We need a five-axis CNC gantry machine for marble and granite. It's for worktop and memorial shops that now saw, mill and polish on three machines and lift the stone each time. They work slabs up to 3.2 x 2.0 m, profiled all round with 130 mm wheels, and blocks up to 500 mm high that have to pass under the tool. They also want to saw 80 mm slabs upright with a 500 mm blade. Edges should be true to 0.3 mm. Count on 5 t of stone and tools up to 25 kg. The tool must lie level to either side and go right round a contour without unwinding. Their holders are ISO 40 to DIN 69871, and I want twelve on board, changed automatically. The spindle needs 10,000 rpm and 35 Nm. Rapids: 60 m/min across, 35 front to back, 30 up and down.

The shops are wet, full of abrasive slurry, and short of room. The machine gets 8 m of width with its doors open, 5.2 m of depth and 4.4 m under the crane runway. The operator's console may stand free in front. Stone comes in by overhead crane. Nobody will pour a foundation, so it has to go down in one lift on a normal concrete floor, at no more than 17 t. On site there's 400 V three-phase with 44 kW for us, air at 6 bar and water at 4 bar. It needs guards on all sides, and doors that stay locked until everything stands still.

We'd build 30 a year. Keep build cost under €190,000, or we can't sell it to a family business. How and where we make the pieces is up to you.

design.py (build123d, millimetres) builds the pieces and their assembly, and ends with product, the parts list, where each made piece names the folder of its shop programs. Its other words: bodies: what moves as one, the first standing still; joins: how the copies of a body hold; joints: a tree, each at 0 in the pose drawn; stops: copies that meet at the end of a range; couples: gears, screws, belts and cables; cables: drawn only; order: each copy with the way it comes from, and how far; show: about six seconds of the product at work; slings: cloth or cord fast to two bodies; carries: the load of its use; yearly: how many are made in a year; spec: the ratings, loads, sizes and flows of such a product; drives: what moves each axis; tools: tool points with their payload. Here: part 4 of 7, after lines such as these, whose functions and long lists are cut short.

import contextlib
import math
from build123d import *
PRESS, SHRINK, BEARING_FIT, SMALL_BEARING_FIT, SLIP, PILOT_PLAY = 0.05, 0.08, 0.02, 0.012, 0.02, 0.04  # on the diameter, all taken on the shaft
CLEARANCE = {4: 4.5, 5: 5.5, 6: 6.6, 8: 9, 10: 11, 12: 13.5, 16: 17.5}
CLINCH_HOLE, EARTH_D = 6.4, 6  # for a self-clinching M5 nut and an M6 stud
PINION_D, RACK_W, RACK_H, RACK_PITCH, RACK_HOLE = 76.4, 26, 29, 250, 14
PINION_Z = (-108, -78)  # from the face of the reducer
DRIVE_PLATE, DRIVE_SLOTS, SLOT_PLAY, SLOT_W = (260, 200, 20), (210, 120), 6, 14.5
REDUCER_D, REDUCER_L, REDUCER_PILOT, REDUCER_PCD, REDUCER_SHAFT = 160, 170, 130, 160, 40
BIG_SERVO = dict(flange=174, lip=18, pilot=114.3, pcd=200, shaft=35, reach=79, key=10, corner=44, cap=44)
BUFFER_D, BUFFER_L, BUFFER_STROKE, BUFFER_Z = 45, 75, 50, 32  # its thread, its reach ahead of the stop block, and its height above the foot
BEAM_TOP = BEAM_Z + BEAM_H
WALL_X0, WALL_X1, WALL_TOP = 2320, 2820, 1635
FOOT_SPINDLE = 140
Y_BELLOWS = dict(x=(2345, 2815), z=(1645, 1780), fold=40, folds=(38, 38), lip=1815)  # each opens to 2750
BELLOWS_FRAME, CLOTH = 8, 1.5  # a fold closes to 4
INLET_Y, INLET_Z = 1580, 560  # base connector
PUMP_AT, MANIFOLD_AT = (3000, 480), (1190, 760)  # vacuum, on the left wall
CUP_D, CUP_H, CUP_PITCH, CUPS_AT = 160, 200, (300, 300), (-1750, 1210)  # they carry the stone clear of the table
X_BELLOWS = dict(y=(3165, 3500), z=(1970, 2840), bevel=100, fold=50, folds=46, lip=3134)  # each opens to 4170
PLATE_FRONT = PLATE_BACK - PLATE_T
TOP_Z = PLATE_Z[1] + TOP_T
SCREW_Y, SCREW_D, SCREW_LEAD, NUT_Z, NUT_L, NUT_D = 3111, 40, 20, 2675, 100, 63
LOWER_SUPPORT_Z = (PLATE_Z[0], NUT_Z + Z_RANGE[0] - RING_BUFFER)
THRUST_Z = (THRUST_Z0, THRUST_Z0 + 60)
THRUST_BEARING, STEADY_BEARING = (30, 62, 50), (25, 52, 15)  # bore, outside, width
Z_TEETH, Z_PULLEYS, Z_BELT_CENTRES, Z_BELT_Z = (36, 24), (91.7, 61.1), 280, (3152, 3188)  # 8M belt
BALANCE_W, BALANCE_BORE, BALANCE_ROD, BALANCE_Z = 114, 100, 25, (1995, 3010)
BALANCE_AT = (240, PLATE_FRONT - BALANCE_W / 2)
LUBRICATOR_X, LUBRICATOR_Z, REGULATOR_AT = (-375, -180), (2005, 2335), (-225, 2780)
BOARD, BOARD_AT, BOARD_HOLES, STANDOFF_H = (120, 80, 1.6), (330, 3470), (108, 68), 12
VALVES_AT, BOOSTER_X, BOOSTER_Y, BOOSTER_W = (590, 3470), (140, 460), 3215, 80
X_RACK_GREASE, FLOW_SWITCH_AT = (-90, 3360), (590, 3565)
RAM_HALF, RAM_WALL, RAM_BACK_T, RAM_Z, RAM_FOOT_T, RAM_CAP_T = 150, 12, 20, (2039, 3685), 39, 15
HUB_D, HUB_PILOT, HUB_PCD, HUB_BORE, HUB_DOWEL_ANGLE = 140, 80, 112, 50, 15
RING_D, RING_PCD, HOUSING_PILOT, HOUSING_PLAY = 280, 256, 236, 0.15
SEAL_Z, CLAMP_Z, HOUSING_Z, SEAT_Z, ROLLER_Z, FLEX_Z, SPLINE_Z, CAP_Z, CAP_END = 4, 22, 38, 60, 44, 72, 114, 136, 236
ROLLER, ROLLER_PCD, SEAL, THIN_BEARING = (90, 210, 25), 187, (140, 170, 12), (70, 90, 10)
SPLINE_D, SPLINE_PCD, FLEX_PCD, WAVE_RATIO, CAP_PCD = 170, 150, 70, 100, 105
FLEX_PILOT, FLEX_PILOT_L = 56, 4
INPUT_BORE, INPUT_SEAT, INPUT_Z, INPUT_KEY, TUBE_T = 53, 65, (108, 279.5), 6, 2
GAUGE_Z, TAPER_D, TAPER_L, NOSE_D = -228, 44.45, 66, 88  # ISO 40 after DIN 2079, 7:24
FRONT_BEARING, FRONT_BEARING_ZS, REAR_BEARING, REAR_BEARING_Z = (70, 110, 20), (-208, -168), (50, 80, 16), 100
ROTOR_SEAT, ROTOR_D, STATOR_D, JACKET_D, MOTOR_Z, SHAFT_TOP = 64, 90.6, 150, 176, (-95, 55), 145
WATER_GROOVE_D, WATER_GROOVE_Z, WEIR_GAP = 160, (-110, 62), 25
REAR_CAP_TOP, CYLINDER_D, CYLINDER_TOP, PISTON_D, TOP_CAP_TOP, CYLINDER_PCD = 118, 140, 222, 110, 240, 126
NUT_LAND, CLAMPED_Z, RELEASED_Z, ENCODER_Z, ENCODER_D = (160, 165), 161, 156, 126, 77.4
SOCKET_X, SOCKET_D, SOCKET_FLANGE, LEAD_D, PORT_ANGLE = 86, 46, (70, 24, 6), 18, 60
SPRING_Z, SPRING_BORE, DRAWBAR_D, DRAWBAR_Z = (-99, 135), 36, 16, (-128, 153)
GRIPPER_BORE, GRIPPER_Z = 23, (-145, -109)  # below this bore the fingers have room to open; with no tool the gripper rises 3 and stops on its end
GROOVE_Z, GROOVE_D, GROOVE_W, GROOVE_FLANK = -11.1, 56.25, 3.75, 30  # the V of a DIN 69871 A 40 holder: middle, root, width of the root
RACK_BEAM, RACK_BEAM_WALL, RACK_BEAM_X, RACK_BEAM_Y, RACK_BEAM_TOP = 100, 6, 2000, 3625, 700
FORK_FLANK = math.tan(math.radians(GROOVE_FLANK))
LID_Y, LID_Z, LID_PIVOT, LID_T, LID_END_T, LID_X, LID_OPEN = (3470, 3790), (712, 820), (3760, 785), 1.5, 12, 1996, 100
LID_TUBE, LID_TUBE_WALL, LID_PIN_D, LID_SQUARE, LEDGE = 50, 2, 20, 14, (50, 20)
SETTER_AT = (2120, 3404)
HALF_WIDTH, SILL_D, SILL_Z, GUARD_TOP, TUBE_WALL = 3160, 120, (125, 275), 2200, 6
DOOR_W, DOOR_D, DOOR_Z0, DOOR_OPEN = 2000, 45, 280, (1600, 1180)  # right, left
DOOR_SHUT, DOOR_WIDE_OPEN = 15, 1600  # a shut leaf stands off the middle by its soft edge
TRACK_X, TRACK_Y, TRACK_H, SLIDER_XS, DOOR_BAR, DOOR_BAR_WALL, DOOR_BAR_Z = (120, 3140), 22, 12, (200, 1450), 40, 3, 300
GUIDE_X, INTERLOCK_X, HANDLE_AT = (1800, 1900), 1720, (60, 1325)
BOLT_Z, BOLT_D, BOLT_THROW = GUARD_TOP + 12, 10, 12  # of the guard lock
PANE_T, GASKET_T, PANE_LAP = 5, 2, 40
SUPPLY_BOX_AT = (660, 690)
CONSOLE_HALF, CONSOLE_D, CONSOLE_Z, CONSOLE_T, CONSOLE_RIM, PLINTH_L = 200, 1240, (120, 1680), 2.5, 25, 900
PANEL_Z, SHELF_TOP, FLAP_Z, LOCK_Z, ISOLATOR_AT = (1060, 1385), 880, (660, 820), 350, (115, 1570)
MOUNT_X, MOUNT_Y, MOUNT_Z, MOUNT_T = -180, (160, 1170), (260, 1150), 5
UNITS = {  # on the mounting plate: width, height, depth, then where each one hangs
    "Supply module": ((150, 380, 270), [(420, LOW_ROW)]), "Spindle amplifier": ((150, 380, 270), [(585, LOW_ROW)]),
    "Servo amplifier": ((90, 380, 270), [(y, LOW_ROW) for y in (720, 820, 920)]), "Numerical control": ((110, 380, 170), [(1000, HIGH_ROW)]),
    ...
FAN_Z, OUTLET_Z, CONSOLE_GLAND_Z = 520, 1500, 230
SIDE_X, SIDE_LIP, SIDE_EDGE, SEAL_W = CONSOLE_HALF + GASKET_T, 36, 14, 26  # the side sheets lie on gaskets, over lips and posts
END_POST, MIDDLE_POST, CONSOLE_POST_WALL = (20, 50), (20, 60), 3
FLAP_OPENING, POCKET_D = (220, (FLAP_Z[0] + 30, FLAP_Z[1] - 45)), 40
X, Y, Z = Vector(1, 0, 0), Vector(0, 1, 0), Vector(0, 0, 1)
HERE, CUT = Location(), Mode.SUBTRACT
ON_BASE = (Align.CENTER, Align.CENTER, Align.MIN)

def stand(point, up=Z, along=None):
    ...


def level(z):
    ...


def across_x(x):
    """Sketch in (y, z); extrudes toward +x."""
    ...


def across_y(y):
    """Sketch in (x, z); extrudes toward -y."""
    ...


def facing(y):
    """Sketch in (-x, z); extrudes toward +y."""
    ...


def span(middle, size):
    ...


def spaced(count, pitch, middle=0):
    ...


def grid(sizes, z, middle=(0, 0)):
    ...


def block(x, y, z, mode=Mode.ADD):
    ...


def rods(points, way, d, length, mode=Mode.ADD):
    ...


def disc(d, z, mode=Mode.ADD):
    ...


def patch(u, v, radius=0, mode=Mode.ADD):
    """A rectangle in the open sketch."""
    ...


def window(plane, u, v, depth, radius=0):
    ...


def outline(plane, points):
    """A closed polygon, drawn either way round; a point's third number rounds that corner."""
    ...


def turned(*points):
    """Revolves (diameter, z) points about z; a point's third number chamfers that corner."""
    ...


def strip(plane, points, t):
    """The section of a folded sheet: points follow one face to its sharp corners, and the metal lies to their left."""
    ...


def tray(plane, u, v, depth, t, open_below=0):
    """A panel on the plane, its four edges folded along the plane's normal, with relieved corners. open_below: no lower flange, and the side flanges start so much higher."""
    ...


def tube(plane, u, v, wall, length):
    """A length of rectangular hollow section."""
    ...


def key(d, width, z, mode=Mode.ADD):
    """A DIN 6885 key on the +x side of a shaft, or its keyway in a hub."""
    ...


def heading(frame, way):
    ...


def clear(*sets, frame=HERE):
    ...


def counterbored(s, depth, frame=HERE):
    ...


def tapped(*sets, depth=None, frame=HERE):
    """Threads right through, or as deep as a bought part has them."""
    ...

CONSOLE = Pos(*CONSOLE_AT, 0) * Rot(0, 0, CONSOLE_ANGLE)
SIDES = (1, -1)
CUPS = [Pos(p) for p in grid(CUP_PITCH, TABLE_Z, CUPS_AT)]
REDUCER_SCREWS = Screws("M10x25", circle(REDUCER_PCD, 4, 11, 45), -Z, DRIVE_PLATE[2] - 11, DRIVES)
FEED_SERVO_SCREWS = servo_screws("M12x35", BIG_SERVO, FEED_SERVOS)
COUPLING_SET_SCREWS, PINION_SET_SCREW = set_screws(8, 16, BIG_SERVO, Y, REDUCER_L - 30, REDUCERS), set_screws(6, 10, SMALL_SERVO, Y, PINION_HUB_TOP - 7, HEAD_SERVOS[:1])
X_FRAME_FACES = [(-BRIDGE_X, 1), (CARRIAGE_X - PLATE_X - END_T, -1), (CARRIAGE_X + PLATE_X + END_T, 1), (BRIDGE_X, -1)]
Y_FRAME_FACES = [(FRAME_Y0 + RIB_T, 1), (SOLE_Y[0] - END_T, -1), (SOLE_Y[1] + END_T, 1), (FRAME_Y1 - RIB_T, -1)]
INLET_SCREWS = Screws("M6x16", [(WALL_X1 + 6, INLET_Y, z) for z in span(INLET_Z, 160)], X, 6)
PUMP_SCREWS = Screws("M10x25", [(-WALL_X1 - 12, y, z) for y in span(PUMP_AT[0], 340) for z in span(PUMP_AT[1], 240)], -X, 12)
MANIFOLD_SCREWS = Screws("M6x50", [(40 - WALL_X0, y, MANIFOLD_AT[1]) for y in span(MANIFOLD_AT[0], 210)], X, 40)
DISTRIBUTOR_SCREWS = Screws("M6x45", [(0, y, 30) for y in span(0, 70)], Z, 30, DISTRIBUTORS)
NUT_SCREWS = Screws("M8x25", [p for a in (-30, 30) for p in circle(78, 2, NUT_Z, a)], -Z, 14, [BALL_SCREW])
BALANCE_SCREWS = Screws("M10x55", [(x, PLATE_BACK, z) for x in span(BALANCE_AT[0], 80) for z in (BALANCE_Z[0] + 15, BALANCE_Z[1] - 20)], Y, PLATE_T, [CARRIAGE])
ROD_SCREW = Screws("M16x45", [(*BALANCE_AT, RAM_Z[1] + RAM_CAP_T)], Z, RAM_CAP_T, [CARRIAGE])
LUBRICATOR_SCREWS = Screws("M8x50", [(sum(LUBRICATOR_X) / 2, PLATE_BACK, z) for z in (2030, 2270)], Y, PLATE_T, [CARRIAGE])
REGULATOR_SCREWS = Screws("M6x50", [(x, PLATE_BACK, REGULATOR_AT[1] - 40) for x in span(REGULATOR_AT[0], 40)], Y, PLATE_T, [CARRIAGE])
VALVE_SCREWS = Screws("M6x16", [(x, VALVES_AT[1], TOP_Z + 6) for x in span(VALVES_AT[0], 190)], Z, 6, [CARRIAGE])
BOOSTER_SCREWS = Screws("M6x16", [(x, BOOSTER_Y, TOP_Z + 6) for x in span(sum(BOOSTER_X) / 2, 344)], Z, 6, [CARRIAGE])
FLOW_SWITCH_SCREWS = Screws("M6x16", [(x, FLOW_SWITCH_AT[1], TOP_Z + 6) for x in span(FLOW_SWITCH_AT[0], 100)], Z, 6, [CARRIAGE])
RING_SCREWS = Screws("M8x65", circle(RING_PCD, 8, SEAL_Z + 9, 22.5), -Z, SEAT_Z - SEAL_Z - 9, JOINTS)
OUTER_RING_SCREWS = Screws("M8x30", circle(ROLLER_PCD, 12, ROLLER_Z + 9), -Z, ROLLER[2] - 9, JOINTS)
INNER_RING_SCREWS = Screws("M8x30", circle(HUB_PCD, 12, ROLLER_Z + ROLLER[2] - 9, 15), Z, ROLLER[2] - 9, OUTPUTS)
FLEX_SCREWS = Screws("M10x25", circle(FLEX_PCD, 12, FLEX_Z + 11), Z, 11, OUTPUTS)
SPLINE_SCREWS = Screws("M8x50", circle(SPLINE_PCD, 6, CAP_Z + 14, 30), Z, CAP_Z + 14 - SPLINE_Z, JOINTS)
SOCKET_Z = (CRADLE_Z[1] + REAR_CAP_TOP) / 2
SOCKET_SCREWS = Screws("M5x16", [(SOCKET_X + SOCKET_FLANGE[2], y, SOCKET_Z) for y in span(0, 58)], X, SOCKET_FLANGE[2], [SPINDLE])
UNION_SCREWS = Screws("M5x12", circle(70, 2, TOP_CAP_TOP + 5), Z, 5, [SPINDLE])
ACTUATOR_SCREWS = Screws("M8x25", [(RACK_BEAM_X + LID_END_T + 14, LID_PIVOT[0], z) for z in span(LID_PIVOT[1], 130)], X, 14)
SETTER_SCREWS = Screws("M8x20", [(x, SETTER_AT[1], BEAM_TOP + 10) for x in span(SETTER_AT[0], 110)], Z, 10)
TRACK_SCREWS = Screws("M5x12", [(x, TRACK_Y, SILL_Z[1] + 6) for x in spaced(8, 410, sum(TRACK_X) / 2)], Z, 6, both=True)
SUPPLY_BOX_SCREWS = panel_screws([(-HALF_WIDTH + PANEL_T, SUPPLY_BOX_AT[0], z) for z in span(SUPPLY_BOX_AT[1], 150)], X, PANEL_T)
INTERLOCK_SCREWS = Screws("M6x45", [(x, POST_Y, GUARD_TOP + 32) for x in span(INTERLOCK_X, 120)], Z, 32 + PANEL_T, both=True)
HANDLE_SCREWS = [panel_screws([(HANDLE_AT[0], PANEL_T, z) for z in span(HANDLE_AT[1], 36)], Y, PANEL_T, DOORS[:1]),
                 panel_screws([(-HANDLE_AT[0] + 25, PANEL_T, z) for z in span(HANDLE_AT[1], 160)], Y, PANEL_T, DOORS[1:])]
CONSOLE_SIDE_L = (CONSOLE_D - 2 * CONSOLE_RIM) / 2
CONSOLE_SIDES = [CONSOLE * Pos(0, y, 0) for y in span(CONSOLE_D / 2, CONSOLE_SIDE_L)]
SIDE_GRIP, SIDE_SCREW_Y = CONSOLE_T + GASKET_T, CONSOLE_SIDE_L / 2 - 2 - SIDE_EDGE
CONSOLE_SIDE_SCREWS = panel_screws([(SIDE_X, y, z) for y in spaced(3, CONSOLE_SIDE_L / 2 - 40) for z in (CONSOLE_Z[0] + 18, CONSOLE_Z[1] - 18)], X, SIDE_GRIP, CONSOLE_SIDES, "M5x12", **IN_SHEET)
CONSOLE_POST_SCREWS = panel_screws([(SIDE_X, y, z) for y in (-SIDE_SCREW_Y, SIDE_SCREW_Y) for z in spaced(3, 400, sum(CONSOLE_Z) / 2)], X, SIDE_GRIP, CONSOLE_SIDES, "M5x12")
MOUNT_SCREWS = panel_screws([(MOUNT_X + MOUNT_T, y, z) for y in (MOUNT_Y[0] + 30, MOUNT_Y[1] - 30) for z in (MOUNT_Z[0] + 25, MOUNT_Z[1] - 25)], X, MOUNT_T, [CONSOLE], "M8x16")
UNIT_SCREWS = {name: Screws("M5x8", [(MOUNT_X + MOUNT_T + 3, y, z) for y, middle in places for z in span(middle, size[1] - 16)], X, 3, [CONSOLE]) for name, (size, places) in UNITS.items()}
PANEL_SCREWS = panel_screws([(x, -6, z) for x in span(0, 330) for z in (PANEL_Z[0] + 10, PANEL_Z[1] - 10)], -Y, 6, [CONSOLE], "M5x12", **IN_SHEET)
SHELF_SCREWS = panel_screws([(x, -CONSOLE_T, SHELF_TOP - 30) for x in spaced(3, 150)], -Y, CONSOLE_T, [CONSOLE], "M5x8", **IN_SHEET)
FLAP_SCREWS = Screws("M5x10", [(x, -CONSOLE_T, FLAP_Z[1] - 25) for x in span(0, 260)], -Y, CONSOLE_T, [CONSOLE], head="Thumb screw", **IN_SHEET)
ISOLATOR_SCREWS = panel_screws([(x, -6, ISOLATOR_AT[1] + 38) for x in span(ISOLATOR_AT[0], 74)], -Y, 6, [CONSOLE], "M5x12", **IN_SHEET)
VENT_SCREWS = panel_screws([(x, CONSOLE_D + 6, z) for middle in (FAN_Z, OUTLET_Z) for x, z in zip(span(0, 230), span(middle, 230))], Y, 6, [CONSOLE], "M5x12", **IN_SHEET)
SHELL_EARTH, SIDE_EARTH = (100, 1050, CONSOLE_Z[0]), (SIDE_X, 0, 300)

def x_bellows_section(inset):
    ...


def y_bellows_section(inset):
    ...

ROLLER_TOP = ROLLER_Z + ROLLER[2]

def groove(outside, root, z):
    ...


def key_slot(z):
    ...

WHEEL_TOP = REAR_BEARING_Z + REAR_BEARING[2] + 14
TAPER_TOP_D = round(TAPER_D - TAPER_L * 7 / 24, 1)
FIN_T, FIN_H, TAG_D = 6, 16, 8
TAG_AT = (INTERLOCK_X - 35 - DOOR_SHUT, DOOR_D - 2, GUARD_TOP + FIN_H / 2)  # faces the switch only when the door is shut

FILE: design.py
# ======== Console ========

def make_console_shell():
    (z0, z1), lip = CONSOLE_Z, CONSOLE_HALF - CONSOLE_T
    with BuildPart() as shell:
        section = [(lip, z1 - SIDE_LIP), (lip, z1), (-CONSOLE_HALF, z1), (-CONSOLE_HALF, z0), (lip, z0), (lip, z0 + SIDE_LIP)]
        extrude(strip(across_y(CONSOLE_RIM), section, CONSOLE_T), CONSOLE_D - 2 * CONSOLE_RIM, Y)
        for frame in CONSOLE_SIDES:
            clear(CONSOLE_SIDE_SCREWS, frame=CONSOLE.inverse() * frame)
        rods(CASTOR_POINTS, Z, 20.5, CONSOLE_T, CUT)
        rods([SHELL_EARTH], Z, EARTH_D, CONSOLE_T, CUT)
    return shell.part


CASTOR_POINTS = [(x, CONSOLE_D - 80, CONSOLE_Z[0]) for x in span(0, 2 * CONSOLE_HALF - 80)]

def make_console_front():
    with BuildPart() as front:
        tray(facing(0), span(0, 2 * CONSOLE_HALF), CONSOLE_Z, CONSOLE_RIM, CONSOLE_T)
        window(across_y(0), span(0, 300), (PANEL_Z[0] + 22, PANEL_Z[1] - 22), -CONSOLE_T, 6)
        window(across_y(0), span(0, FLAP_OPENING[0]), FLAP_OPENING[1], -CONSOLE_T, 6)
        window(across_y(0), span(ISOLATOR_AT[0], 62), span(ISOLATOR_AT[1], 58), -CONSOLE_T, 4)
        rods([(0, 0, LOCK_Z), (0, 0, SHELF_TOP + 25)], Y, 20.5, CONSOLE_T, CUT)
        clear(PANEL_SCREWS, SHELF_SCREWS, FLAP_SCREWS, ISOLATOR_SCREWS)
    return front.part


def make_console_back():
    with BuildPart() as back:
        tray(across_y(CONSOLE_D), span(0, 2 * CONSOLE_HALF), CONSOLE_Z, CONSOLE_RIM, CONSOLE_T)
        for z in (FAN_Z, OUTLET_Z):
            window(across_y(CONSOLE_D), span(0, 204), span(z, 204), CONSOLE_T, 4)
        rods([(x, CONSOLE_D, CONSOLE_GLAND_Z) for x in span(0, 160)], -Y, 63.5, CONSOLE_T, CUT)
        clear(VENT_SCREWS)
    return back.part


SIDE_SHEET = (span(0, CONSOLE_SIDE_L - 4), (CONSOLE_Z[0] + 4, CONSOLE_Z[1] - 4))


def make_console_side():
    with BuildPart() as side:
        block((SIDE_X - CONSOLE_T, SIDE_X), *SIDE_SHEET)
        rods([(SIDE_X, 90 - CONSOLE_SIDE_L / 2, SHELF_TOP)], -X, 20.5, CONSOLE_T, CUT)
        rods([SIDE_EARTH], -X, EARTH_D, CONSOLE_T, CUT)
        clear(CONSOLE_SIDE_SCREWS, CONSOLE_POST_SCREWS)
    return side.part


def make_side_gasket():
    with BuildPart() as gasket:
        with BuildSketch(across_x(CONSOLE_HALF - CONSOLE_T)):
            patch(*SIDE_SHEET)
            patch(*[(low + SEAL_W, high - SEAL_W) for low, high in SIDE_SHEET], 6, CUT)
        extrude(amount=GASKET_T)
        clear(CONSOLE_SIDE_SCREWS, CONSOLE_POST_SCREWS)
    return gasket.part


def console_post(size, holes):
    """Stands between the shell's lips, flush with them."""
    face, foot = CONSOLE_HALF - CONSOLE_T, CONSOLE_Z[0] + SIDE_LIP
    with BuildPart() as post:
        tube(level(foot), (face - size[0], face), span(0, size[1]), CONSOLE_POST_WALL, CONSOLE_Z[1] - SIDE_LIP - foot)
        rods([(face, y, z) for y in holes for z in {p.Z for p in CONSOLE_POST_SCREWS.points}], -X, CONSOLE_POST_SCREWS.d, CONSOLE_POST_WALL, CUT)
    return post.part


def make_end_post():
    return console_post(END_POST, [0])


def make_middle_post():  # backs the seam of the two side sheets, and comes away with them
    return console_post(MIDDLE_POST, span(0, CONSOLE_SIDE_L - 2 * SIDE_SCREW_Y))


def make_flap_pocket():  # seam-welded behind the service flap, so that no hand or spray gets into the cabinet
    width, (z0, z1) = FLAP_OPENING
    with BuildPart() as pocket:
        tray(across_y(CONSOLE_T + POCKET_D), span(0, width + 20), (z0 - 10, z1 + 10), POCKET_D, CONSOLE_T)
    return pocket.part


PLINTH_HALF, PLINTH_T, PLINTH_SEAM = CONSOLE_HALF - 6, 3, 70  # the left side is welded on


def make_plinth():
    with BuildPart() as plinth:
        section = [(-PLINTH_HALF, PLINTH_SEAM), (-PLINTH_HALF, 6), (PLINTH_HALF, 6), (PLINTH_HALF, PLINTH_L)]
        extrude(strip(level(0), section, PLINTH_T), CONSOLE_Z[0], Z)
    return plinth.part


def make_plinth_side():
    with BuildPart() as side:
        block((-PLINTH_HALF, PLINTH_T - PLINTH_HALF), (PLINTH_SEAM, PLINTH_L), (0, CONSOLE_Z[0]))
    return side.part


def make_mounting_plate():
    with BuildPart() as plate:
        block((MOUNT_X, MOUNT_X + MOUNT_T), MOUNT_Y, MOUNT_Z)
        clear(MOUNT_SCREWS)
        tapped(*UNIT_SCREWS.values())
    return plate.part


def make_mounting_boss():
    length = MOUNT_X + CONSOLE_HALF - CONSOLE_T
    with BuildPart() as boss:
        disc(50, (0, length))
        disc(MOUNT_SCREWS.d, (0, length), CUT)
    return boss.part


SHELF_D = 210


def make_keyboard_shelf():
    with BuildPart() as shelf:
        section = [(0, SHELF_TOP - 50), (0, SHELF_TOP), (-SHELF_D, SHELF_TOP), (-SHELF_D, SHELF_TOP - 22)]
        extrude(strip(across_x(-CONSOLE_HALF), section, CONSOLE_T), 2 * CONSOLE_HALF, X)
        clear(SHELF_SCREWS)
    return shelf.part


def make_mouse_tray():
    with BuildPart() as plate:
        with BuildSketch(level(SHELF_TOP - CONSOLE_T)):
            patch((CONSOLE_HALF - 60, CONSOLE_HALF + 140), (10 - SHELF_D, -15), 10)
        extrude(amount=-CONSOLE_T)
    return plate.part


def make_service_flap():
    with BuildPart() as flap:
        extrude(strip(across_x(-175), [(-20, FLAP_Z[0]), (0, FLAP_Z[0]), (0, FLAP_Z[1])], CONSOLE_T), 350, X)
        clear(FLAP_SCREWS)
    return flap.part


# ======== Bought pieces, to catalogue sizes: guides and feed drives

def rail_section(size, play=0):
    w, h = size["w"] / 2 + play, size["h"]
    half = [(w, 0), (w, 0.3 * h), (w - 5, 0.42 * h), (w - 5, 0.6 * h), (w, 0.72 * h), (w, h + play)]
    return outline(across_x(0), half + [(-y, z) for y, z in half[::-1]])


def make_rail(size, length, screws):
    with BuildPart() as rail:
        extrude(rail_section(size), length / 2, both=True)
        counterbored(screws, size["h"] - size["grip"])
    return rail.part


def make_guide_block(size, screws):
    width, length, height = size["block"]
    with BuildPart() as runner:
        block(span(0, length - 30), span(0, width), (height - 22, height))
        block(span(0, length), span(0, 0.7 * width), (height / 6, height - 2))
        extrude(rail_section(size, 0.05), length, both=True, mode=CUT)
        tapped(screws, depth=19)
    return runner.part


def make_rack(length, screws):
    with BuildPart() as rack:
        block(span(0, length), (-RACK_W, 0), (0, RACK_H))
        counterbored(screws, RACK_H - screws.grip)
    return rack.part


def make_rack_pinion():
    with BuildPart() as pinion:
        turned((REDUCER_SHAFT, PINION_Z[0], 1), (PINION_D, PINION_Z[0], 1), (PINION_D, PINION_Z[1], 1), (REDUCER_SHAFT, PINION_Z[1], 1))
        key(REDUCER_SHAFT, 12, PINION_Z, CUT)
    return pinion.part


CARRIER_Z, COUPLING_D, COUPLING_Z = 50, 70, (REDUCER_L - BIG_SERVO["reach"] - 4, REDUCER_L - 10)


def make_reducer_case():
    with BuildPart() as case:
        disc(REDUCER_PILOT - PILOT_PLAY, (-15, 0))
        disc(REDUCER_D - 20, (0, REDUCER_L))
        for side, z in ((REDUCER_D - 10, (0, 24)), (BIG_SERVO["flange"] + 6, (REDUCER_L - 50, REDUCER_L))):
            with BuildSketch(level(z[0])):
                RectangleRounded(side, side, 12)
            extrude(amount=z[1] - z[0])
        disc(REDUCER_SHAFT + 0.1, (-15, REDUCER_L), CUT)
        disc(COUPLING_D + 0.1, (CARRIER_Z - 0.5, REDUCER_L), CUT)
        disc(BIG_SERVO["pilot"], (REDUCER_L - 6, REDUCER_L), CUT)
        tapped(REDUCER_SCREWS, depth=20, frame=Pos(0, 0, -DRIVE_PLATE[2]))
        tapped(FEED_SERVO_SCREWS, depth=22, frame=Pos(0, 0, REDUCER_L))
        rods(COUPLING_SET_SCREWS.points, COUPLING_SET_SCREWS.way, 10, REDUCER_D / 2, CUT)  # way for the key
    return case.part


def set_screw_hole(s):
    rods(*s.seen(HERE, -20), s.d, s.length + 22, CUT)


def make_reducer_output():
    with BuildPart() as shaft:
        turned((0, PINION_Z[0] - 2), (REDUCER_SHAFT + PRESS, PINION_Z[0] - 2, 1), (REDUCER_SHAFT + PRESS, CARRIER_Z), (COUPLING_D, CARRIER_Z), (COUPLING_D, COUPLING_Z[0] - 0.5), (0, COUPLING_Z[0] - 0.5))
        key(REDUCER_SHAFT, 12, PINION_Z)
    return shaft.part


def make_reducer_input():
    with BuildPart() as coupling:
        disc(COUPLING_D, COUPLING_Z)
        disc(BIG_SERVO["shaft"], (COUPLING_Z[0] + 3, COUPLING_Z[1]), CUT)
        key(BIG_SERVO["shaft"], BIG_SERVO["key"], (COUPLING_Z[0] + 3, COUPLING_Z[1]), CUT)
        set_screw_hole(COUPLING_SET_SCREWS)
    return coupling.part


def servo_plug(size, length):
    """The one socket for power, brake and encoder faces +x."""
    return size["flange"] / 2 - 4, 0, length - size["cap"] / 2


def rotor_core(size, length, gap=0):
    return size["flange"] / 2 + 2 * gap, (size["lip"] + 12 - gap, length - size["cap"] - 12 + gap)


def make_servo_case(size, length, screws):
    side, lip, cap = size["flange"], size["lip"], size["cap"]
    with BuildPart() as case:
        with BuildSketch():
            RectangleRounded(side, side, 8)
        extrude(amount=lip)
        with BuildSketch(level(lip)) as stator:
            Rectangle(side - 4, side - 4)
            chamfer(stator.vertices(), size["corner"])
        extrude(amount=length - lip - cap)
        turned((0, length - cap), (0.66 * side, length - cap), (0.66 * side, length, 4), (0, length))
        rods([servo_plug(size, length)], -X, 0.7 * cap, side / 3)
        disc(size["pilot"] - PILOT_PLAY, (-3, 0))
        disc(size["shaft"] + 0.1, (-3, length - cap), CUT)
        disc(*rotor_core(size, length, 1), CUT)
        clear(screws)
    return case.part


def make_servo_shaft(size, length):
    d, tip = size["shaft"] - SLIP, -size["reach"]
    with BuildPart() as shaft:
        turned((0, tip), (d, tip, 1), (d, length - size["cap"] - 1), (0, length - size["cap"] - 1))
        disc(*rotor_core(size, length))
        key(size["shaft"], size["key"], (tip + 3, -14))
    return shaft.part


def make_buffer():
    """A shock absorber with its rod out: threaded body, stop collar, rod and button."""
    collar = BUFFER_L - BUFFER_STROKE - 15
    with BuildPart() as buffer:
        turned((0, -120), (BUFFER_D, -120, 1), (BUFFER_D, 0), (54, 0), (54, collar, 1), (12, collar), (12, BUFFER_L - 15), (30, BUFFER_L - 15), (30, BUFFER_L, 2), (0, BUFFER_L))
    return buffer.part


def make_sensor(d, length):
    """A threaded barrel; it senses at z = 0."""
    with BuildPart() as barrel:
        turned((0, 0), (d, 0, 0.5), (d, length - 8), (d - 2, length - 8), (d - 2, length), (0, length))
    return barrel.part


def make_levelling_foot():
    with BuildPart() as foot:
        turned((0, 0), (120, 0), (120, 14), (44, 26), (44, 44), (24, 44), (24, FOOT_SPINDLE, 1), (0, FOOT_SPINDLE))
        with BuildSketch(level(FOOT_SPINDLE)):
            RegularPolygon(6, 6, major_radius=False)
        extrude(amount=-12, mode=CUT)
    return foot.part


def bearing_ring(size, outer):
    bore, outside, width = size
    low, high = bore + (outside - bore) / 3, outside - (outside - bore) / 3
    with BuildPart() as ring:
        if outer:
            turned((high, 0), (outside, 0, 0.5), (outside, width, 0.5), (high, width))
        else:
            turned((bore, 0, 0.5), *[(low, 0), *groove(low, high - 0.1, span(width / 2, width / 2)), (low, width)], (bore, width, 0.5))
    return ring.part


def make_lock_nut(d, outside, width):
    with BuildPart() as nut:
        turned((d, 0), (outside - 6, 0), (outside, 3), (outside, width, 0.5), (d, width))
        with PolarLocations(outside / 2, 4):
            Box(5, 6, 2 * width, mode=CUT)
    return nut.part


def make_ring(bore, outside, width):
    with BuildPart() as ring:
        turned((bore, 0), (outside, 0, 0.4), (outside, width, 0.4), (bore, width))
    return ring.part


def make_pulley(d, teeth, bore, key_width, z, hub_from=None, set_screw=None):
    with BuildPart() as pulley:
        with BuildSketch(level(z[0])):
            Circle(d / 2)
            with PolarLocations(d / 2 - d / teeth / 3, teeth):
                Circle(0.9 * d / teeth, mode=CUT)
        extrude(amount=z[1] - z[0])
        disc(d + 4, (z[0], z[0] + 1.5))
        disc(d + 4, (z[1] - 1.5, z[1]))
        if hub_from:
            disc(bore + 12, (hub_from, z[0]))
        disc(bore, (hub_from or z[0], z[1]), CUT)
        key(bore, key_width, (hub_from or z[0], z[1]), CUT)
        if set_screw:
            set_screw_hole(set_screw)
    return pulley.part


def make_belt(diameters, centres, z, back):
    """The large pulley lies at the origin, the small one on +y."""
    lean = (diameters[0] - diameters[1]) / 2 / centres
    with BuildPart() as belt:
        with BuildSketch(level(z[0] + 2)):
            for grow, mode in ((back, Mode.ADD), (0, CUT)):
                large, small = (d / 2 + grow for d in diameters)
                (x0, y0), (x1, y1) = [(r * math.sqrt(1 - lean ** 2), y + r * lean) for r, y in ((large, 0), (small, centres))]
                with BuildLine():
                    Line((x0, y0), (x1, y1))
                    ThreePointArc((x1, y1), (0, centres + small), (-x1, y1))
                    Line((-x1, y1), (-x0, y0))
                    ThreePointArc((-x0, y0), (0, -large), (x0, y0))
                make_face(mode=mode)
        extrude(amount=z[1] - z[0] - 4)
    return belt.part


THRUST_BEARING_Z, STEADY_BEARING_Z = THRUST_Z[1] - THRUST_BEARING[2], LOWER_SUPPORT_Z[0] + 7


def make_ball_screw():
    lower, upper, seat, shoulder = STEADY_BEARING[0] + SMALL_BEARING_FIT, THRUST_BEARING[0], STEADY_BEARING[0] + PRESS, STEADY_BEARING_Z + STEADY_BEARING[2]
    with BuildPart() as screw:
        turned((0, STEADY_BEARING_Z - 2), (lower, STEADY_BEARING_Z - 2, 1), (lower, shoulder), (32, shoulder), (32, LOWER_SUPPORT_Z[1]), (SCREW_D, LOWER_SUPPORT_Z[1], 1),
               (SCREW_D, THRUST_BEARING_Z), (upper + SMALL_BEARING_FIT, THRUST_BEARING_Z), (upper + SMALL_BEARING_FIT, THRUST_Z[1]), (upper, THRUST_Z[1]), (upper, Z_BELT_Z[0], 1),
               (seat, Z_BELT_Z[0]), (seat, Z_BELT_Z[1] + 2, 1), (0, Z_BELT_Z[1] + 2))
        key(STEADY_BEARING[0] - 1, 8, (Z_BELT_Z[0] + 3, Z_BELT_Z[1] - 3))
    return screw.part


def make_ball_nut():
    with BuildPart() as nut:
        disc(93, (NUT_Z, NUT_Z + NUT_SCREWS.grip))
        block(span(0, 100), span(0, 70), (NUT_Z, NUT_Z + NUT_L), Mode.INTERSECT)  # flats of DIN 69051 form B
        disc(NUT_D - PILOT_PLAY, (NUT_Z, NUT_Z + NUT_L))
        disc(SCREW_D + 0.1, (NUT_Z, NUT_Z + NUT_L), CUT)
        clear(NUT_SCREWS)
    return nut.part


BALANCE_AXIS = Pos(*BALANCE_AT, 0)


def make_balance_barrel():
    z0, z1 = BALANCE_Z
    with BuildPart() as barrel:
        disc(BALANCE_BORE + 8, BALANCE_Z)
        for z in ((z0, z0 + 30), (z1 - 40, z1)):
            block(span(0, BALANCE_W), span(0, BALANCE_W), z)
        rods(grid((89, 89), z0), Z, 10, z1 - z0)  # tie rods of ISO 15552
        disc(BALANCE_BORE, (z0 + 30, z1 - 40), CUT)
        disc(BALANCE_ROD + 0.1, (z1 - 40, z1), CUT)
        tapped(BALANCE_SCREWS, depth=18, frame=BALANCE_AXIS.inverse())
    return barrel.part


def make_balance_rod():
    with BuildPart() as rod:
        disc(BALANCE_BORE - 0.1, span(NUT_Z + 10, 30))
        disc(BALANCE_ROD, (NUT_Z, RAM_Z[1]))
        tapped(ROD_SCREW, depth=34, frame=BALANCE_AXIS.inverse())
    return rod.part


def make_lubricator():
    with BuildPart() as pump:
        with BuildSketch(across_y(PLATE_FRONT)):
            patch(LUBRICATOR_X, LUBRICATOR_Z, 8)
        extrude(amount=100)
        rods([(sum(LUBRICATOR_X) / 2, PLATE_FRONT - 50, LUBRICATOR_Z[1])], Z, 44, 14)  # filler cap
        tapped(LUBRICATOR_SCREWS, depth=14)
    return pump.part


def make_regulator():
    (x, z), y = REGULATOR_AT, PLATE_FRONT - 32
    with BuildPart() as regulator:
        block(span(x, 64), span(y, 64), (z - 55, z + 25))
        rods([(x, y, z - 135)], Z, 46, 215)  # bowl below, knob above
        rods([(x, y, z - 10)], -Y, 52, 56)  # gauge
        tapped(REGULATOR_SCREWS, depth=14)
    return regulator.part


def make_valve_island():
    x, y = VALVES_AT
    with BuildPart() as island:
        block(span(x, 210), span(y, 80), (TOP_Z, TOP_Z + VALVE_SCREWS.grip))
        block(span(x, 164), span(y, 80), (TOP_Z, TOP_Z + 36))
        for middle in spaced(6, 27, x):
            block(span(middle, 24), span(y, 110), (TOP_Z + 36, TOP_Z + 80))
        clear(VALVE_SCREWS)
    return island.part


def make_booster():
    """Air comes in at its right end, and oil leaves at the top."""
    with BuildPart() as booster:
        block((BOOSTER_X[0] - 22, BOOSTER_X[1] + 22), span(BOOSTER_Y, BOOSTER_W), (TOP_Z, TOP_Z + BOOSTER_SCREWS.grip))
        for x in ((BOOSTER_X[0], BOOSTER_X[0] + 40), span(sum(BOOSTER_X) / 2, 24), (BOOSTER_X[1] - 24, BOOSTER_X[1])):
            block(x, span(BOOSTER_Y, BOOSTER_W), (TOP_Z, TOP_Z + BOOSTER_W + 6))
        rods([(BOOSTER_X[0], BOOSTER_Y, TOP_Z + BOOSTER_W / 2 + 6)], X, BOOSTER_W - 10, BOOSTER_X[1] - BOOSTER_X[0])
        clear(BOOSTER_SCREWS)
    return booster.part


def make_flow_switch():
    x, y = FLOW_SWITCH_AT
    with BuildPart() as switch:
        block(span(x, 120), span(y, 36), (TOP_Z, TOP_Z + FLOW_SWITCH_SCREWS.grip))
        block(span(x, 70), span(y, 36), (TOP_Z, TOP_Z + 44))
        clear(FLOW_SWITCH_SCREWS)
    return switch.part


def make_distributor():
    with BuildPart() as distributor:
        block(span(0, 44), span(0, 90), (0, DISTRIBUTOR_SCREWS.grip))
        clear(DISTRIBUTOR_SCREWS)
    return distributor.part


def make_vacuum_pump():
    """A liquid-ring pump on the shaft of its motor, hung on the wall by its feet."""
    (y, z), x = PUMP_AT, -WALL_X1 - 125
    with BuildPart() as pump:
        block((-WALL_X1 - PUMP_SCREWS.grip, -WALL_X1), span(y, 380), span(z, 280))
        block((x, -WALL_X1), span(y, 260), span(z, 110))
        rods([(x, y - 190, z)], Y, 180, 270)
        rods([(x, y + 80, z)], Y, 210, 130)
        rods([(x, y + side, z) for side in (115, 175)], Z, 40, 130)  # outlet and inlet
        block(span(x, 100), span(y - 60, 100), (z, z + 130))  # terminal box
        clear(PUMP_SCREWS)
    return pump.part


def make_vacuum_manifold():
    with BuildPart() as manifold:
        block((-WALL_X0, MANIFOLD_SCREWS.grip - WALL_X0), span(MANIFOLD_AT[0], 240), span(MANIFOLD_AT[1], 60))
        rods([(20 - WALL_X0, y, MANIFOLD_AT[1] - 30) for y in spaced(len(CUPS), 45, MANIFOLD_AT[0])], -Z, 20, 24)  # self-closing couplings
        clear(MANIFOLD_SCREWS)
    return manifold.part


def make_suction_cup():
    """Its lower lip holds the table, its upper one the stone."""
    with BuildPart() as cup:
        turned((0, 0), (CUP_D, 0), (CUP_D, 22, 4), (90, 30), (90, CUP_H - 30), (CUP_D, CUP_H - 22, 4), (CUP_D, CUP_H), (CUP_D - 20, CUP_H), (CUP_D - 20, CUP_H - 3), (0, CUP_H - 3))
    return cup.part


def make_standoff():
    with BuildPart() as standoff:
        with BuildSketch():
            RegularPolygon(3.5, 6, major_radius=False)
        extrude(amount=STANDOFF_H)
        disc(4, (-8, 0))
        disc(4, (3, STANDOFF_H), CUT)
    return standoff.part


# ======== Bought: bellows ========

def make_bellows(plane, section, length, folds, fold):
    """Pleated cloth; section(inset) is its outer line, and fold the width of a pleat's flank."""
    depth = math.sqrt(fold ** 2 - (length / folds / 2) ** 2) - CLOTH
    bands = [section(inset) + section(inset + CLOTH)[::-1] for inset in (0, depth)]
    with BuildPart() as cloth:
        loft([outline(plane.offset(k * length / (2 * folds)), bands[k % 2]) for k in range(2 * folds + 1)], ruled=True)
    return cloth.part


def make_x_bellows(k):
    (x0, _), (x1, _) = X_FRAME_FACES[2 * k:2 * k + 2]
    return make_bellows(across_x(x0 + BELLOWS_FRAME), x_bellows_section, x1 - x0 - 2 * BELLOWS_FRAME, X_BELLOWS["folds"], X_BELLOWS["fold"])


def make_y_bellows(k):
    (y0, _), (y1, _) = Y_FRAME_FACES[2 * k:2 * k + 2]
    return make_bellows(across_y(y1 - BELLOWS_FRAME), y_bellows_section, y1 - y0 - 2 * BELLOWS_FRAME, Y_BELLOWS["folds"][k], Y_BELLOWS["fold"])


# ======== Bought: rotary cartridge and spindle

ROLLER_TRACK, FLEX_D = 148, 127


def make_roller_ring(outer):
    bore, outside = (ROLLER_TRACK + 0.1, ROLLER[1]) if outer else (ROLLER[0], ROLLER_TRACK)
    with BuildPart() as ring:
        turned((bore, ROLLER_Z, 1), (outside, ROLLER_Z, 1), (outside, ROLLER_TOP, 1), (bore, ROLLER_TOP, 1))
        counterbored(OUTER_RING_SCREWS if outer else INNER_RING_SCREWS, 9)
    return ring.part


def make_ring_brake():
    with BuildPart() as brake:
        turned((HUB_D + 0.1, CLAMP_Z, 1), (RING_D - 4, CLAMP_Z, 1), (RING_D - 4, HOUSING_Z, 1), (HUB_D + 0.1, HOUSING_Z, 1))
        clear(RING_SCREWS)
    return brake.part


def make_flexspline():
    boss = FLEX_Z + FLEX_SCREWS.grip
    with BuildPart() as cup:
        turned((HUB_BORE + 1, FLEX_Z + FLEX_PILOT_L), (FLEX_PILOT, FLEX_Z + FLEX_PILOT_L), (FLEX_PILOT, FLEX_Z), (FLEX_D, FLEX_Z, 1),
               (FLEX_D, CAP_Z - 2), (FLEX_D - 2.4, CAP_Z - 2), (FLEX_D - 2.4, FLEX_Z + 2), (ROLLER[0], FLEX_Z + 2), (ROLLER[0], boss), (HUB_BORE + 1, boss))
        clear(FLEX_SCREWS)
    return cup.part


def make_circular_spline():
    with BuildPart() as ring:
        turned((FLEX_D + 0.2, SPLINE_Z, 0.5), (SPLINE_D - PILOT_PLAY, SPLINE_Z, 1), (SPLINE_D - PILOT_PLAY, CAP_Z, 1), (FLEX_D + 0.2, CAP_Z, 0.5))
        clear(SPLINE_SCREWS)
    return ring.part


def make_wave_generator():
    with BuildPart() as cam:
        turned((INPUT_SEAT, SPLINE_Z, 0.5), (FLEX_D - 2.6, SPLINE_Z, 1), (FLEX_D - 2.6, CAP_Z - 2, 1), (INPUT_SEAT, CAP_Z - 2, 0.5))
        key(INPUT_SEAT, 6, (SPLINE_Z, CAP_Z), CUT)
    return cam.part


def make_parallel_key():
    with BuildPart() as feather:
        extrude(key_slot((0, 0)), 6)
    return feather.part


def make_dowel(length):
    with BuildPart() as pin:
        turned((0, 0), (8, 0, 0.8), (8, length, 0.8), (0, length))
    return pin.part


def make_o_ring(bore, cord=3):
    with BuildPart() as ring:
        Torus((bore + cord) / 2, cord / 2)
    return ring.part


def make_stator():
    (z0, z1), bore = MOTOR_Z, ROTOR_D + 1.4
    with BuildPart() as stator:
        turned((bore, z0), (bore + 8, z0), (bore + 8, z0 - 25, 5), (STATOR_D - 8, z0 - 25, 5), (STATOR_D - 8, z0), (STATOR_D + SHRINK, z0, 1), (STATOR_D + SHRINK, z1, 1),
               (STATOR_D - 8, z1), (STATOR_D - 8, z1 + 25, 5), (bore + 8, z1 + 25, 5), (bore + 8, z1), (bore, z1))
    return stator.part


def make_spring_stack(bore, outside, height, waves):
    """Conical washers, stacked face to face, as they stand preloaded."""
    pitch = height / waves
    with BuildPart() as stack:
        outer = [p for k in range(waves) for p in ((outside - 5, k * pitch), (outside, (k + 0.5) * pitch))]
        inner = [p for k in range(waves) for p in ((bore, k * pitch), (bore + 5, (k + 0.5) * pitch))]
        turned(*outer, (outside - 5, height), (bore, height), *inner[::-1])
    return stack.part


def make_encoder_wheel():
    """256 teeth of module 0.3, drawn to their tips, and one reference notch in line with the drive keys."""
    foot = REAR_BEARING_Z + REAR_BEARING[2]
    with BuildPart() as wheel:
        turned((REAR_BEARING[0], foot), (58, foot), (58, foot + 3), (ENCODER_D, foot + 3), (ENCODER_D, WHEEL_TOP), (REAR_BEARING[0], WHEEL_TOP))
        block((ENCODER_D / 2 - 1, ENCODER_D), span(0, 1), (WHEEL_TOP - 4, WHEEL_TOP), CUT)
    return wheel.part


def make_jacket_weir():
    """Two of them part the water groove lengthwise: the water runs down one half, under them, and up the other."""
    with BuildPart() as cord:
        with BuildSketch(Plane.XZ):
            patch((WATER_GROOVE_D / 2, JACKET_D / 2), (WATER_GROOVE_Z[0] + WEIR_GAP, WATER_GROOVE_Z[1]))
        revolve(axis=Axis.Z, revolution_arc=6)
    return cord.part


SOCKET_AXIS, SOCKET_TOP = SOCKET_X + SOCKET_FLANGE[2] + SOCKET_D / 2 + 2, SOCKET_Z + 80


def make_motor_socket():
    """An angled flange socket; the plug comes from above."""
    width, height, thickness = SOCKET_FLANGE
    with BuildPart() as socket:
        block((SOCKET_X, SOCKET_X + thickness), span(0, width), span(SOCKET_Z, height))
        block((SOCKET_X, SOCKET_AXIS), span(0, 36), span(SOCKET_Z, height))
        rods([(SOCKET_AXIS, 0, SOCKET_Z - height / 2)], Z, SOCKET_D, 70)
        rods([(SOCKET_AXIS, 0, SOCKET_Z)], Z, 40, SOCKET_TOP - SOCKET_Z)
        rods([(SOCKET_X, 0, SOCKET_Z)], X, LEAD_D, SOCKET_AXIS - SOCKET_X, CUT)
        clear(SOCKET_SCREWS)
    return socket.part


HOLDER_TOP, STUD_L, HOLDER_L, G_HALF = 68.4, 26, 50, 20.955  # DIN 69871 A 40, DIN 69872 stud, G1/2


def make_gripper():
    mouth, top, claw = GRIPPER_Z[0] - 1, DRAWBAR_Z[0] + 16, GAUGE_Z + HOLDER_TOP + STUD_L - 6.2
    with BuildPart() as gripper:
        turned((20, mouth), (GRIPPER_BORE - 0.2, mouth, 0.5), (GRIPPER_BORE - 0.2, claw), (22, claw + 1), (22, top, 1), (DRAWBAR_D, top), (DRAWBAR_D, DRAWBAR_Z[0]),
               (19.2, DRAWBAR_Z[0]), (19.2, claw), (18, claw), (18, mouth + 3))
        with PolarLocations(0, 2, angular_range=180):
            with Locations((0, 0, mouth)):
                Box(30, 1.5, 17, align=ON_BASE, mode=CUT)  # four fingers
    return gripper.part


def make_tool_holder():
    stud, root, mouth = HOLDER_TOP + STUD_L, span(GROOVE_Z, GROOVE_W), span(GROOVE_Z, GROOVE_W + (63.55 - GROOVE_D) * FORK_FLANK)
    with BuildPart() as holder:
        turned((G_HALF, -HOLDER_L), (48, -HOLDER_L, 2), (48, -19.1), (63.55, -19.1), (63.55, mouth[0]), (GROOVE_D, root[0]), (GROOVE_D, root[1]), (63.55, mouth[1]),
               (63.55, -3.2), (TAPER_D, -3.2), (TAPER_D, 0),
               (TAPER_TOP_D, TAPER_L), (24, HOLDER_TOP), (14, HOLDER_TOP), (14, stud - 6), (19, stud - 6), (19, stud, 2), (7, stud), (7, 22 - HOLDER_L), (G_HALF, 22 - HOLDER_L))
        for side in SIDES:
            block((side * 22.8, side * 40), span(0, 16.1), (-19.1, 0), CUT)
    return holder.part


def make_diamond_tool(shank, d, height, reach):
    """Screws into a holder by G1/2; reach: from the gauge line to its end."""
    with BuildPart() as tool:
        turned((7, -reach), (d, -reach, min(height / 4, 3)), (d, height - reach, min(height / 4, 3)), (shank, height - reach), (shank, -HOLDER_L - 14), (shank + 10, -HOLDER_L - 12),
               (shank + 10, -HOLDER_L), (G_HALF, -HOLDER_L), (G_HALF, 18 - HOLDER_L, 1), (7, 18 - HOLDER_L))
    return tool.part


UNION_TOP = TOP_CAP_TOP + 36


def make_union_housing():
    with BuildPart() as housing:
        with BuildSketch(level(TOP_CAP_TOP)):
            SlotOverall(86, 44)
        extrude(amount=UNION_SCREWS.grip)
        turned((0, TOP_CAP_TOP), (42, TOP_CAP_TOP), (42, UNION_TOP, 3), (0, UNION_TOP))
        rods([(0, 0, UNION_TOP - 12)], -Y, 14, 34)
        disc(DRAWBAR_D + 0.1, (TOP_CAP_TOP, UNION_TOP - 6), CUT)
        rods([(0, 0, UNION_TOP - 12)], -Y, 7, 34, CUT)
        clear(UNION_SCREWS)
    return housing.part


def make_union_lance():
    with BuildPart() as lance:
        turned((6, DRAWBAR_Z[1]), (DRAWBAR_D, DRAWBAR_Z[1], 1), (DRAWBAR_D, UNION_TOP - 17, 1), (6, UNION_TOP - 17))
    return lance.part


def make_fitting(d, body, length, neck=0):
    """A screw-in hose fitting or plug socket; its thread points to -z."""
    with BuildPart() as fitting:
        with BuildSketch(level(neck)):
            RegularPolygon(body / 2, 6)
        extrude(amount=6)
        stem = d + 2 if neck else 0.8 * body
        turned((0, -8), (d, -8, 0.5), (d, 0), (stem, 0), (stem, neck + length, 1), (0, neck + length))
        disc(0.6 * d, (-8, neck + length), CUT)
    return fitting.part


NOZZLE_KNEE, NOZZLE_L = 34, 60  # it ends above the gauge line, clear of the tool rack
NOZZLE_TIP = Pos(0, 0, -NOZZLE_KNEE) * Rot(0, 22, 0)


def make_water_nozzle():
    """Ball-jointed segments: a straight length, and a tip that is bent toward -x."""
    beads = lambda count: [p for k in range(count) for p in ((14, -17 * k), (20, -17 * k - 3), (18, -17 * k - 13))]
    with BuildPart() as tip:
        turned((0, 0), *beads(3), (14, -51), (9, -NOZZLE_L), (0, -NOZZLE_L))
    with BuildPart() as nozzle:
        turned((0, 10), (12, 10), (12, 0), *beads(2), (14, -NOZZLE_KNEE), (0, -NOZZLE_KNEE))
        with Locations((0, 0, -NOZZLE_KNEE)):
            Sphere(10.5)
        add(NOZZLE_TIP * tip.part)
        disc(7, (-NOZZLE_KNEE - 2, 10), CUT)
        rods([NOZZLE_TIP.position], heading(NOZZLE_TIP, -Z), 6.5, NOZZLE_L, CUT)
    return nozzle.part


# ======== Bought: tool rack, guards and console ========

LID_AXIS = stand((0, *LID_PIVOT), X, Y)


def make_actuator_case():
    x = RACK_BEAM_X + LID_END_T
    with BuildPart() as case:
        with BuildSketch(across_x(x)):
            patch(span(LID_PIVOT[0], 90), span(LID_PIVOT[1], 156), 10)
        extrude(amount=ACTUATOR_SCREWS.grip)
        rods([(x, *LID_PIVOT)], X, 106, 110)
        rods([(x, *LID_PIVOT)], X, 20.05, 100, CUT)
        clear(ACTUATOR_SCREWS)
    return case.part


def make_actuator_shaft():
    with BuildPart() as shaft:
        disc(LID_PIN_D - 0.03, (LID_X + 1, RACK_BEAM_X + 110))
        with BuildSketch(level(LID_X + 1)):
            RectangleRounded(LID_SQUARE, LID_SQUARE, 1.5)
        extrude(amount=-LID_END_T - 1)
    return shaft.part

def make_tool_setter():
    (x, y), z = SETTER_AT, BEAM_TOP + 150
    fork = [(-150, -100, 4), (40, -100), (130, -40, 4), (130, 40, 4), (40, 100), (-150, 100, 4), (-150, 62), (-40, 62, 6), (-40, -62, 6), (-150, -62)]
    with BuildPart() as setter:
        block(span(x, 134), span(y, 80), (BEAM_TOP, BEAM_TOP + SETTER_SCREWS.grip))
        block(span(x, 50), span(y, 50), (BEAM_TOP, z))
        extrude(outline(Plane((x, y, z)), fork), 40, Z)
        rods([(x - 125, y - 66, z + 20)], Y, 14, 132, CUT)  # optical ports
        clear(SETTER_SCREWS)
    return setter.part


def track_section(play=0):
    half = [(10 + play, 0), (10 + play, 3), (8 + play, 5), (8 + play, 7), (10 + play, 9), (10 + play, TRACK_H + play)]
    return outline(Plane((0, TRACK_Y, SILL_Z[1]), Y, X), half + [(-y, z) for y, z in half[::-1]])


def make_door_track():
    with BuildPart() as track:
        extrude(Pos(TRACK_X[0], 0, 0) * track_section(), TRACK_X[1] - TRACK_X[0], X)
        counterbored(TRACK_SCREWS, TRACK_H - TRACK_SCREWS.grip)
    return track.part


def make_door_slider():
    with BuildPart() as slider:
        block(span(0, 110), span(TRACK_Y, 36), (SILL_Z[1] + 3, DOOR_BAR_Z))
        extrude(track_section(0.05), 60, both=True, mode=CUT)
        rods([(x, TRACK_Y, DOOR_BAR_Z) for x in span(0, 80)], -Z, 6, 12, CUT)
    return slider.part


def make_lever_handle():
    x, z = HANDLE_AT
    with BuildPart() as handle:
        with BuildSketch(across_y(0)):
            patch(span(x, 44), span(z, 70), 12)
        extrude(amount=16)
        rods([(x, 0, z)], -Y, 22, 50)
        with BuildSketch(across_y(-40)):
            patch((x - 14, x + 125), span(z, 26), 12)
        extrude(amount=16)
        tapped(HANDLE_SCREWS[0], depth=13)
    return handle.part


def make_bar_handle():
    ends = HANDLE_SCREWS[1].points
    (z0, z1), x = (p.Z for p in ends), ends[0].X
    with BuildPart() as handle:
        bow = [(0, z0 - 12), (0, z0 + 12), (-32, z0 + 12, 8), (-32, z1 - 12, 8), (0, z1 - 12), (0, z1 + 12), (-50, z1 + 12, 20), (-50, z0 - 12, 20)]
        extrude(outline(across_x(x - 12), bow), 24, X)
        tapped(HANDLE_SCREWS[1], depth=13)
    return handle.part


def make_door_edge():
    with BuildPart() as edge:
        extrude(outline(level(DOOR_BAR_Z), [(0, 8), (0, 38), (-DOOR_SHUT, 38, 12), (-DOOR_SHUT, 8, 12)]), GUARD_TOP - 10 - DOOR_BAR_Z, Z)
    return edge.part


def make_door_tag():
    with BuildPart() as tag:
        rods([TAG_AT], -Y, TAG_D, FIN_T)
    return tag.part


BOLT_TIP, BOLT_L, BOLT_COLLAR = DOOR_D + 2, 50, 5


def make_interlock():
    """A guard lock: it reads the door's tag, and then shoots its bolt, which a bistable solenoid holds in either place."""
    with BuildPart() as switch:
        with BuildSketch(level(GUARD_TOP)):
            patch(span(INTERLOCK_X, 150), (BOLT_TIP, SILL_D), 6)
        extrude(amount=32)
        rods([(INTERLOCK_X, BOLT_TIP, BOLT_Z)], Y, BOLT_D + 0.1, BOLT_L, CUT)
        rods([(INTERLOCK_X, BOLT_TIP + BOLT_L, BOLT_Z)], -Y, BOLT_D + 5, BOLT_COLLAR + BOLT_THROW, CUT)
        clear(INTERLOCK_SCREWS)
    return switch.part


def make_lock_bolt():
    with BuildPart() as bolt:
        turned((0, 0), (BOLT_D, 0, 1.5), (BOLT_D, BOLT_L - BOLT_COLLAR), (BOLT_D + 4, BOLT_L - BOLT_COLLAR), (BOLT_D + 4, BOLT_L), (0, BOLT_L))
    return bolt.part


def make_panel_stud(d, height, reach, slot=False):
    """A gauge, lock, gland or foot that a lock nut M20 x 1.5 holds in a panel; its thread points to -z."""
    with BuildPart() as stud:
        turned((0, -reach), (20, -reach, 1), (20, 0), (d, 0), (d, height, 2), (d - 10, height), (d - 10, height - 3), (0, height - 3))
        if slot:
            block(span(0, 5), span(0, d - 12), (height - 3, height + 8))
    return stud.part


def make_rear_foot():
    with BuildPart() as foot:
        turned((0, 0), (78, 0, 3), (78, 25), (40, 80), (40, CONSOLE_Z[0]), (20, CONSOLE_Z[0]), (20, CONSOLE_Z[0] + 22, 1), (0, CONSOLE_Z[0] + 22))
    return foot.part


def make_supply_box():
    y, z = SUPPLY_BOX_AT
    with BuildPart() as box:
        with BuildSketch(across_x(-HALF_WIDTH)):
            patch(span(y, 130), span(z, 200), 10)
        extrude(amount=-22)
        rods([(-HALF_WIDTH - 11, port, z - 100) for port in span(y, 60)], -Z, 18, 24)  # air and water come in
        tapped(SUPPLY_BOX_SCREWS, depth=13)
    return box.part


def make_base_connector():
    with BuildPart() as connector:
        block((WALL_X1, WALL_X1 + INLET_SCREWS.grip), span(INLET_Y, 130), span(INLET_Z, 184))
        with BuildSketch(across_x(WALL_X1)):
            patch(span(INLET_Y, 130), span(INLET_Z, 136), 10)
        extrude(amount=110)
        clear(INLET_SCREWS)
    return connector.part


SCREEN, STOP_AT, KNOB_X, KNOB_ZS, KEY_ROW = ((-112, 102), (1166, 1358)), (-128, 1116), 128, (1116, 1176), 1116
KNOB_POINTS = [(x, -PANEL_SCREWS.grip, z) for x, z in (STOP_AT, *[(KNOB_X, z) for z in KNOB_ZS])]


def make_operator_panel():
    with BuildPart() as operator:
        with BuildSketch(across_y(0)):
            patch(span(0, 354), PANEL_Z, 6)
        extrude(amount=PANEL_SCREWS.grip)
        block(span(0, 286), (0, 70), (PANEL_Z[0] + 28, PANEL_Z[1] - 28))
        window(across_y(-2), *SCREEN, 4)
        clear(PANEL_SCREWS)
        rods(KNOB_POINTS, Y, 22, 20, CUT)
    return operator.part


def make_screen():
    with BuildPart() as screen:
        block(SCREEN[0], (-4, -2), SCREEN[1])
    return screen.part


def make_keypad():
    with BuildPart() as keypad:
        block((-104, 104), (-7, -PANEL_SCREWS.grip), span(KEY_ROW, 52))
        with BuildSketch(across_y(-7)):
            with Locations((0, KEY_ROW)):
                with GridLocations(25, 25, 8, 2):
                    RectangleRounded(19, 19, 3)
        extrude(amount=3)
    return keypad.part


def make_knob(d, height):
    with BuildPart() as knob:
        turned((0, -18), (22, -18, 1), (22, 0), (0.7 * d, 0), (0.7 * d, height / 2), (d, height / 2), (d, height, 4), (0, height))
    return knob.part


def make_isolator():
    x, z = ISOLATOR_AT
    with BuildPart() as isolator:
        with BuildSketch(across_y(0)):
            patch(span(x, 92), span(z, 98), 5)
        extrude(amount=ISOLATOR_SCREWS.grip)
        block(span(x, 56), (0, 80), span(z, 52))
        block(span(x, 16), (-34, 0), span(z, 70))
        clear(ISOLATOR_SCREWS)
    return isolator.part


def make_filter(z, depth):
    with BuildPart() as louvre:
        block(span(0, 252), (CONSOLE_D, CONSOLE_D + VENT_SCREWS.grip), span(z, 252))
        block(span(0, 198), (CONSOLE_D - depth, CONSOLE_D), span(z, 198))
        for height in spaced(9, 20, z):
            block(span(0, 180), (CONSOLE_D - depth, CONSOLE_D + VENT_SCREWS.grip), span(height, 9), CUT)
        clear(VENT_SCREWS)
    return louvre.part


def make_cabinet_gland():
    with BuildPart() as gland:
        turned((48, -16), (63, -16, 1), (63, 0), (76, 0), (76, 30, 4), (48, 30))
    return gland.part


def make_cabinet_unit(name):
    (width, height, depth), face = UNITS[name][0], MOUNT_X + MOUNT_T
    with BuildPart() as unit:
        block((face, face + 3), span(0, width), span(0, height))
        block((face, face + depth), span(0, width), span(0, height - 34))
        block((face + depth, face + depth + 14), span(0, width - 16), (height / 2 - 50, height / 2 - 24))  # terminals
        rods([(face, 0, z) for z in span(0, height - 16)], X, CLEARANCE[5], 3, CUT)
    return unit.part


def make_keyboard():
    with BuildPart() as keyboard:
        with BuildSketch():
            RectangleRounded(340, 140, 8)
        extrude(amount=22)
        with BuildSketch(level(22)):
            with GridLocations(21, 24, 15, 5):
                Rectangle(17, 18)
        extrude(amount=8)
    return keyboard.part


def make_mouse():
    with BuildPart() as mouse:
        with BuildSketch():
            SlotOverall(110, 62, rotation=90)
        extrude(amount=34)
        fillet(mouse.edges().group_by(Axis.Z)[-1], 22)
    return mouse.part


MAGNET = (50, 8)


def make_magnet():
    with BuildPart() as magnet:
        disc(MAGNET[0], (0, MAGNET[1]))
    return magnet.part


def make_pendant():
    """Display, keypad, two selectors, stop button and handwheel."""
    with BuildPart() as pendant:
        extrude(outline(Plane.XY, [(-45, -140, 40), (45, -140, 40), (40, 20, 10), (80, 30, 12), (80, 140, 12), (-50, 140, 12), (-50, 20, 10)]), 45, Z)
        window(level(45), (-38, 35), (105, 128), -2)
        with BuildSketch(level(45)):
            with Locations((-2, 60)):
                with GridLocations(19, 19, 4, 4):
                    Rectangle(14, 14)
        extrude(amount=2)
        rods([(0, -85, 45)], Z, 76, 14)
        rods([(-18, -100, 59)], Z, 14, 14)
        rods([(60, y, 45) for y in (52, 82)], Z, 18, 14)
        rods([(60, 118, 45)], Z, 30, 24)
        disc(MAGNET[0] + 0.1, (0, MAGNET[1]), CUT)
    return pendant.part


# ======== Standard screws and nuts ========

CAP_HEADS, BUTTON_HEADS = {4: 7, 5: 8.5, 6: 10, 8: 13, 10: 16, 12: 18, 16: 24}, {5: 9.5, 6: 10.5, 8: 14}
SOCKETS = {4: 3, 5: 4, 6: 5, 8: 6, 10: 8, 12: 10, 16: 14}


def make_screw(head, d, length):
    rim, high = {"Screw": (CAP_HEADS[d], d), "Button screw": (BUTTON_HEADS.get(d), 0.55 * d), "Thumb screw": (4 * d, 2.3 * d)}.get(head, (d, 0))
    heads = {"Screw": [(d, 0), (rim, 0), (rim, high, 0.1 * d)], "Button screw": [(d, 0), (rim, 0), (rim, 0.25 * high), (0.8 * rim, 0.7 * high), (0.5 * rim, high)],
             "Thumb screw": [(d, 0), (2 * d, 0), (2 * d, 1.5 * d), (rim, 1.5 * d), (rim, high, 0.5)], "Countersunk screw": [(d, -0.62 * d), (2.24 * d, 0)], "Set screw": [(d, 0)]}
    with BuildPart() as screw:
        turned((0, -length), (d, -length, 0.6), *heads[head], (0, high))
        if head != "Thumb screw":
            with BuildSketch(level(high)):
                RegularPolygon((SOCKETS[d] if head == "Screw" else 0.6 * d if high else d / 2) / 2, 6, major_radius=False)
            extrude(amount=-0.4 * d, mode=CUT)
    return screw.part
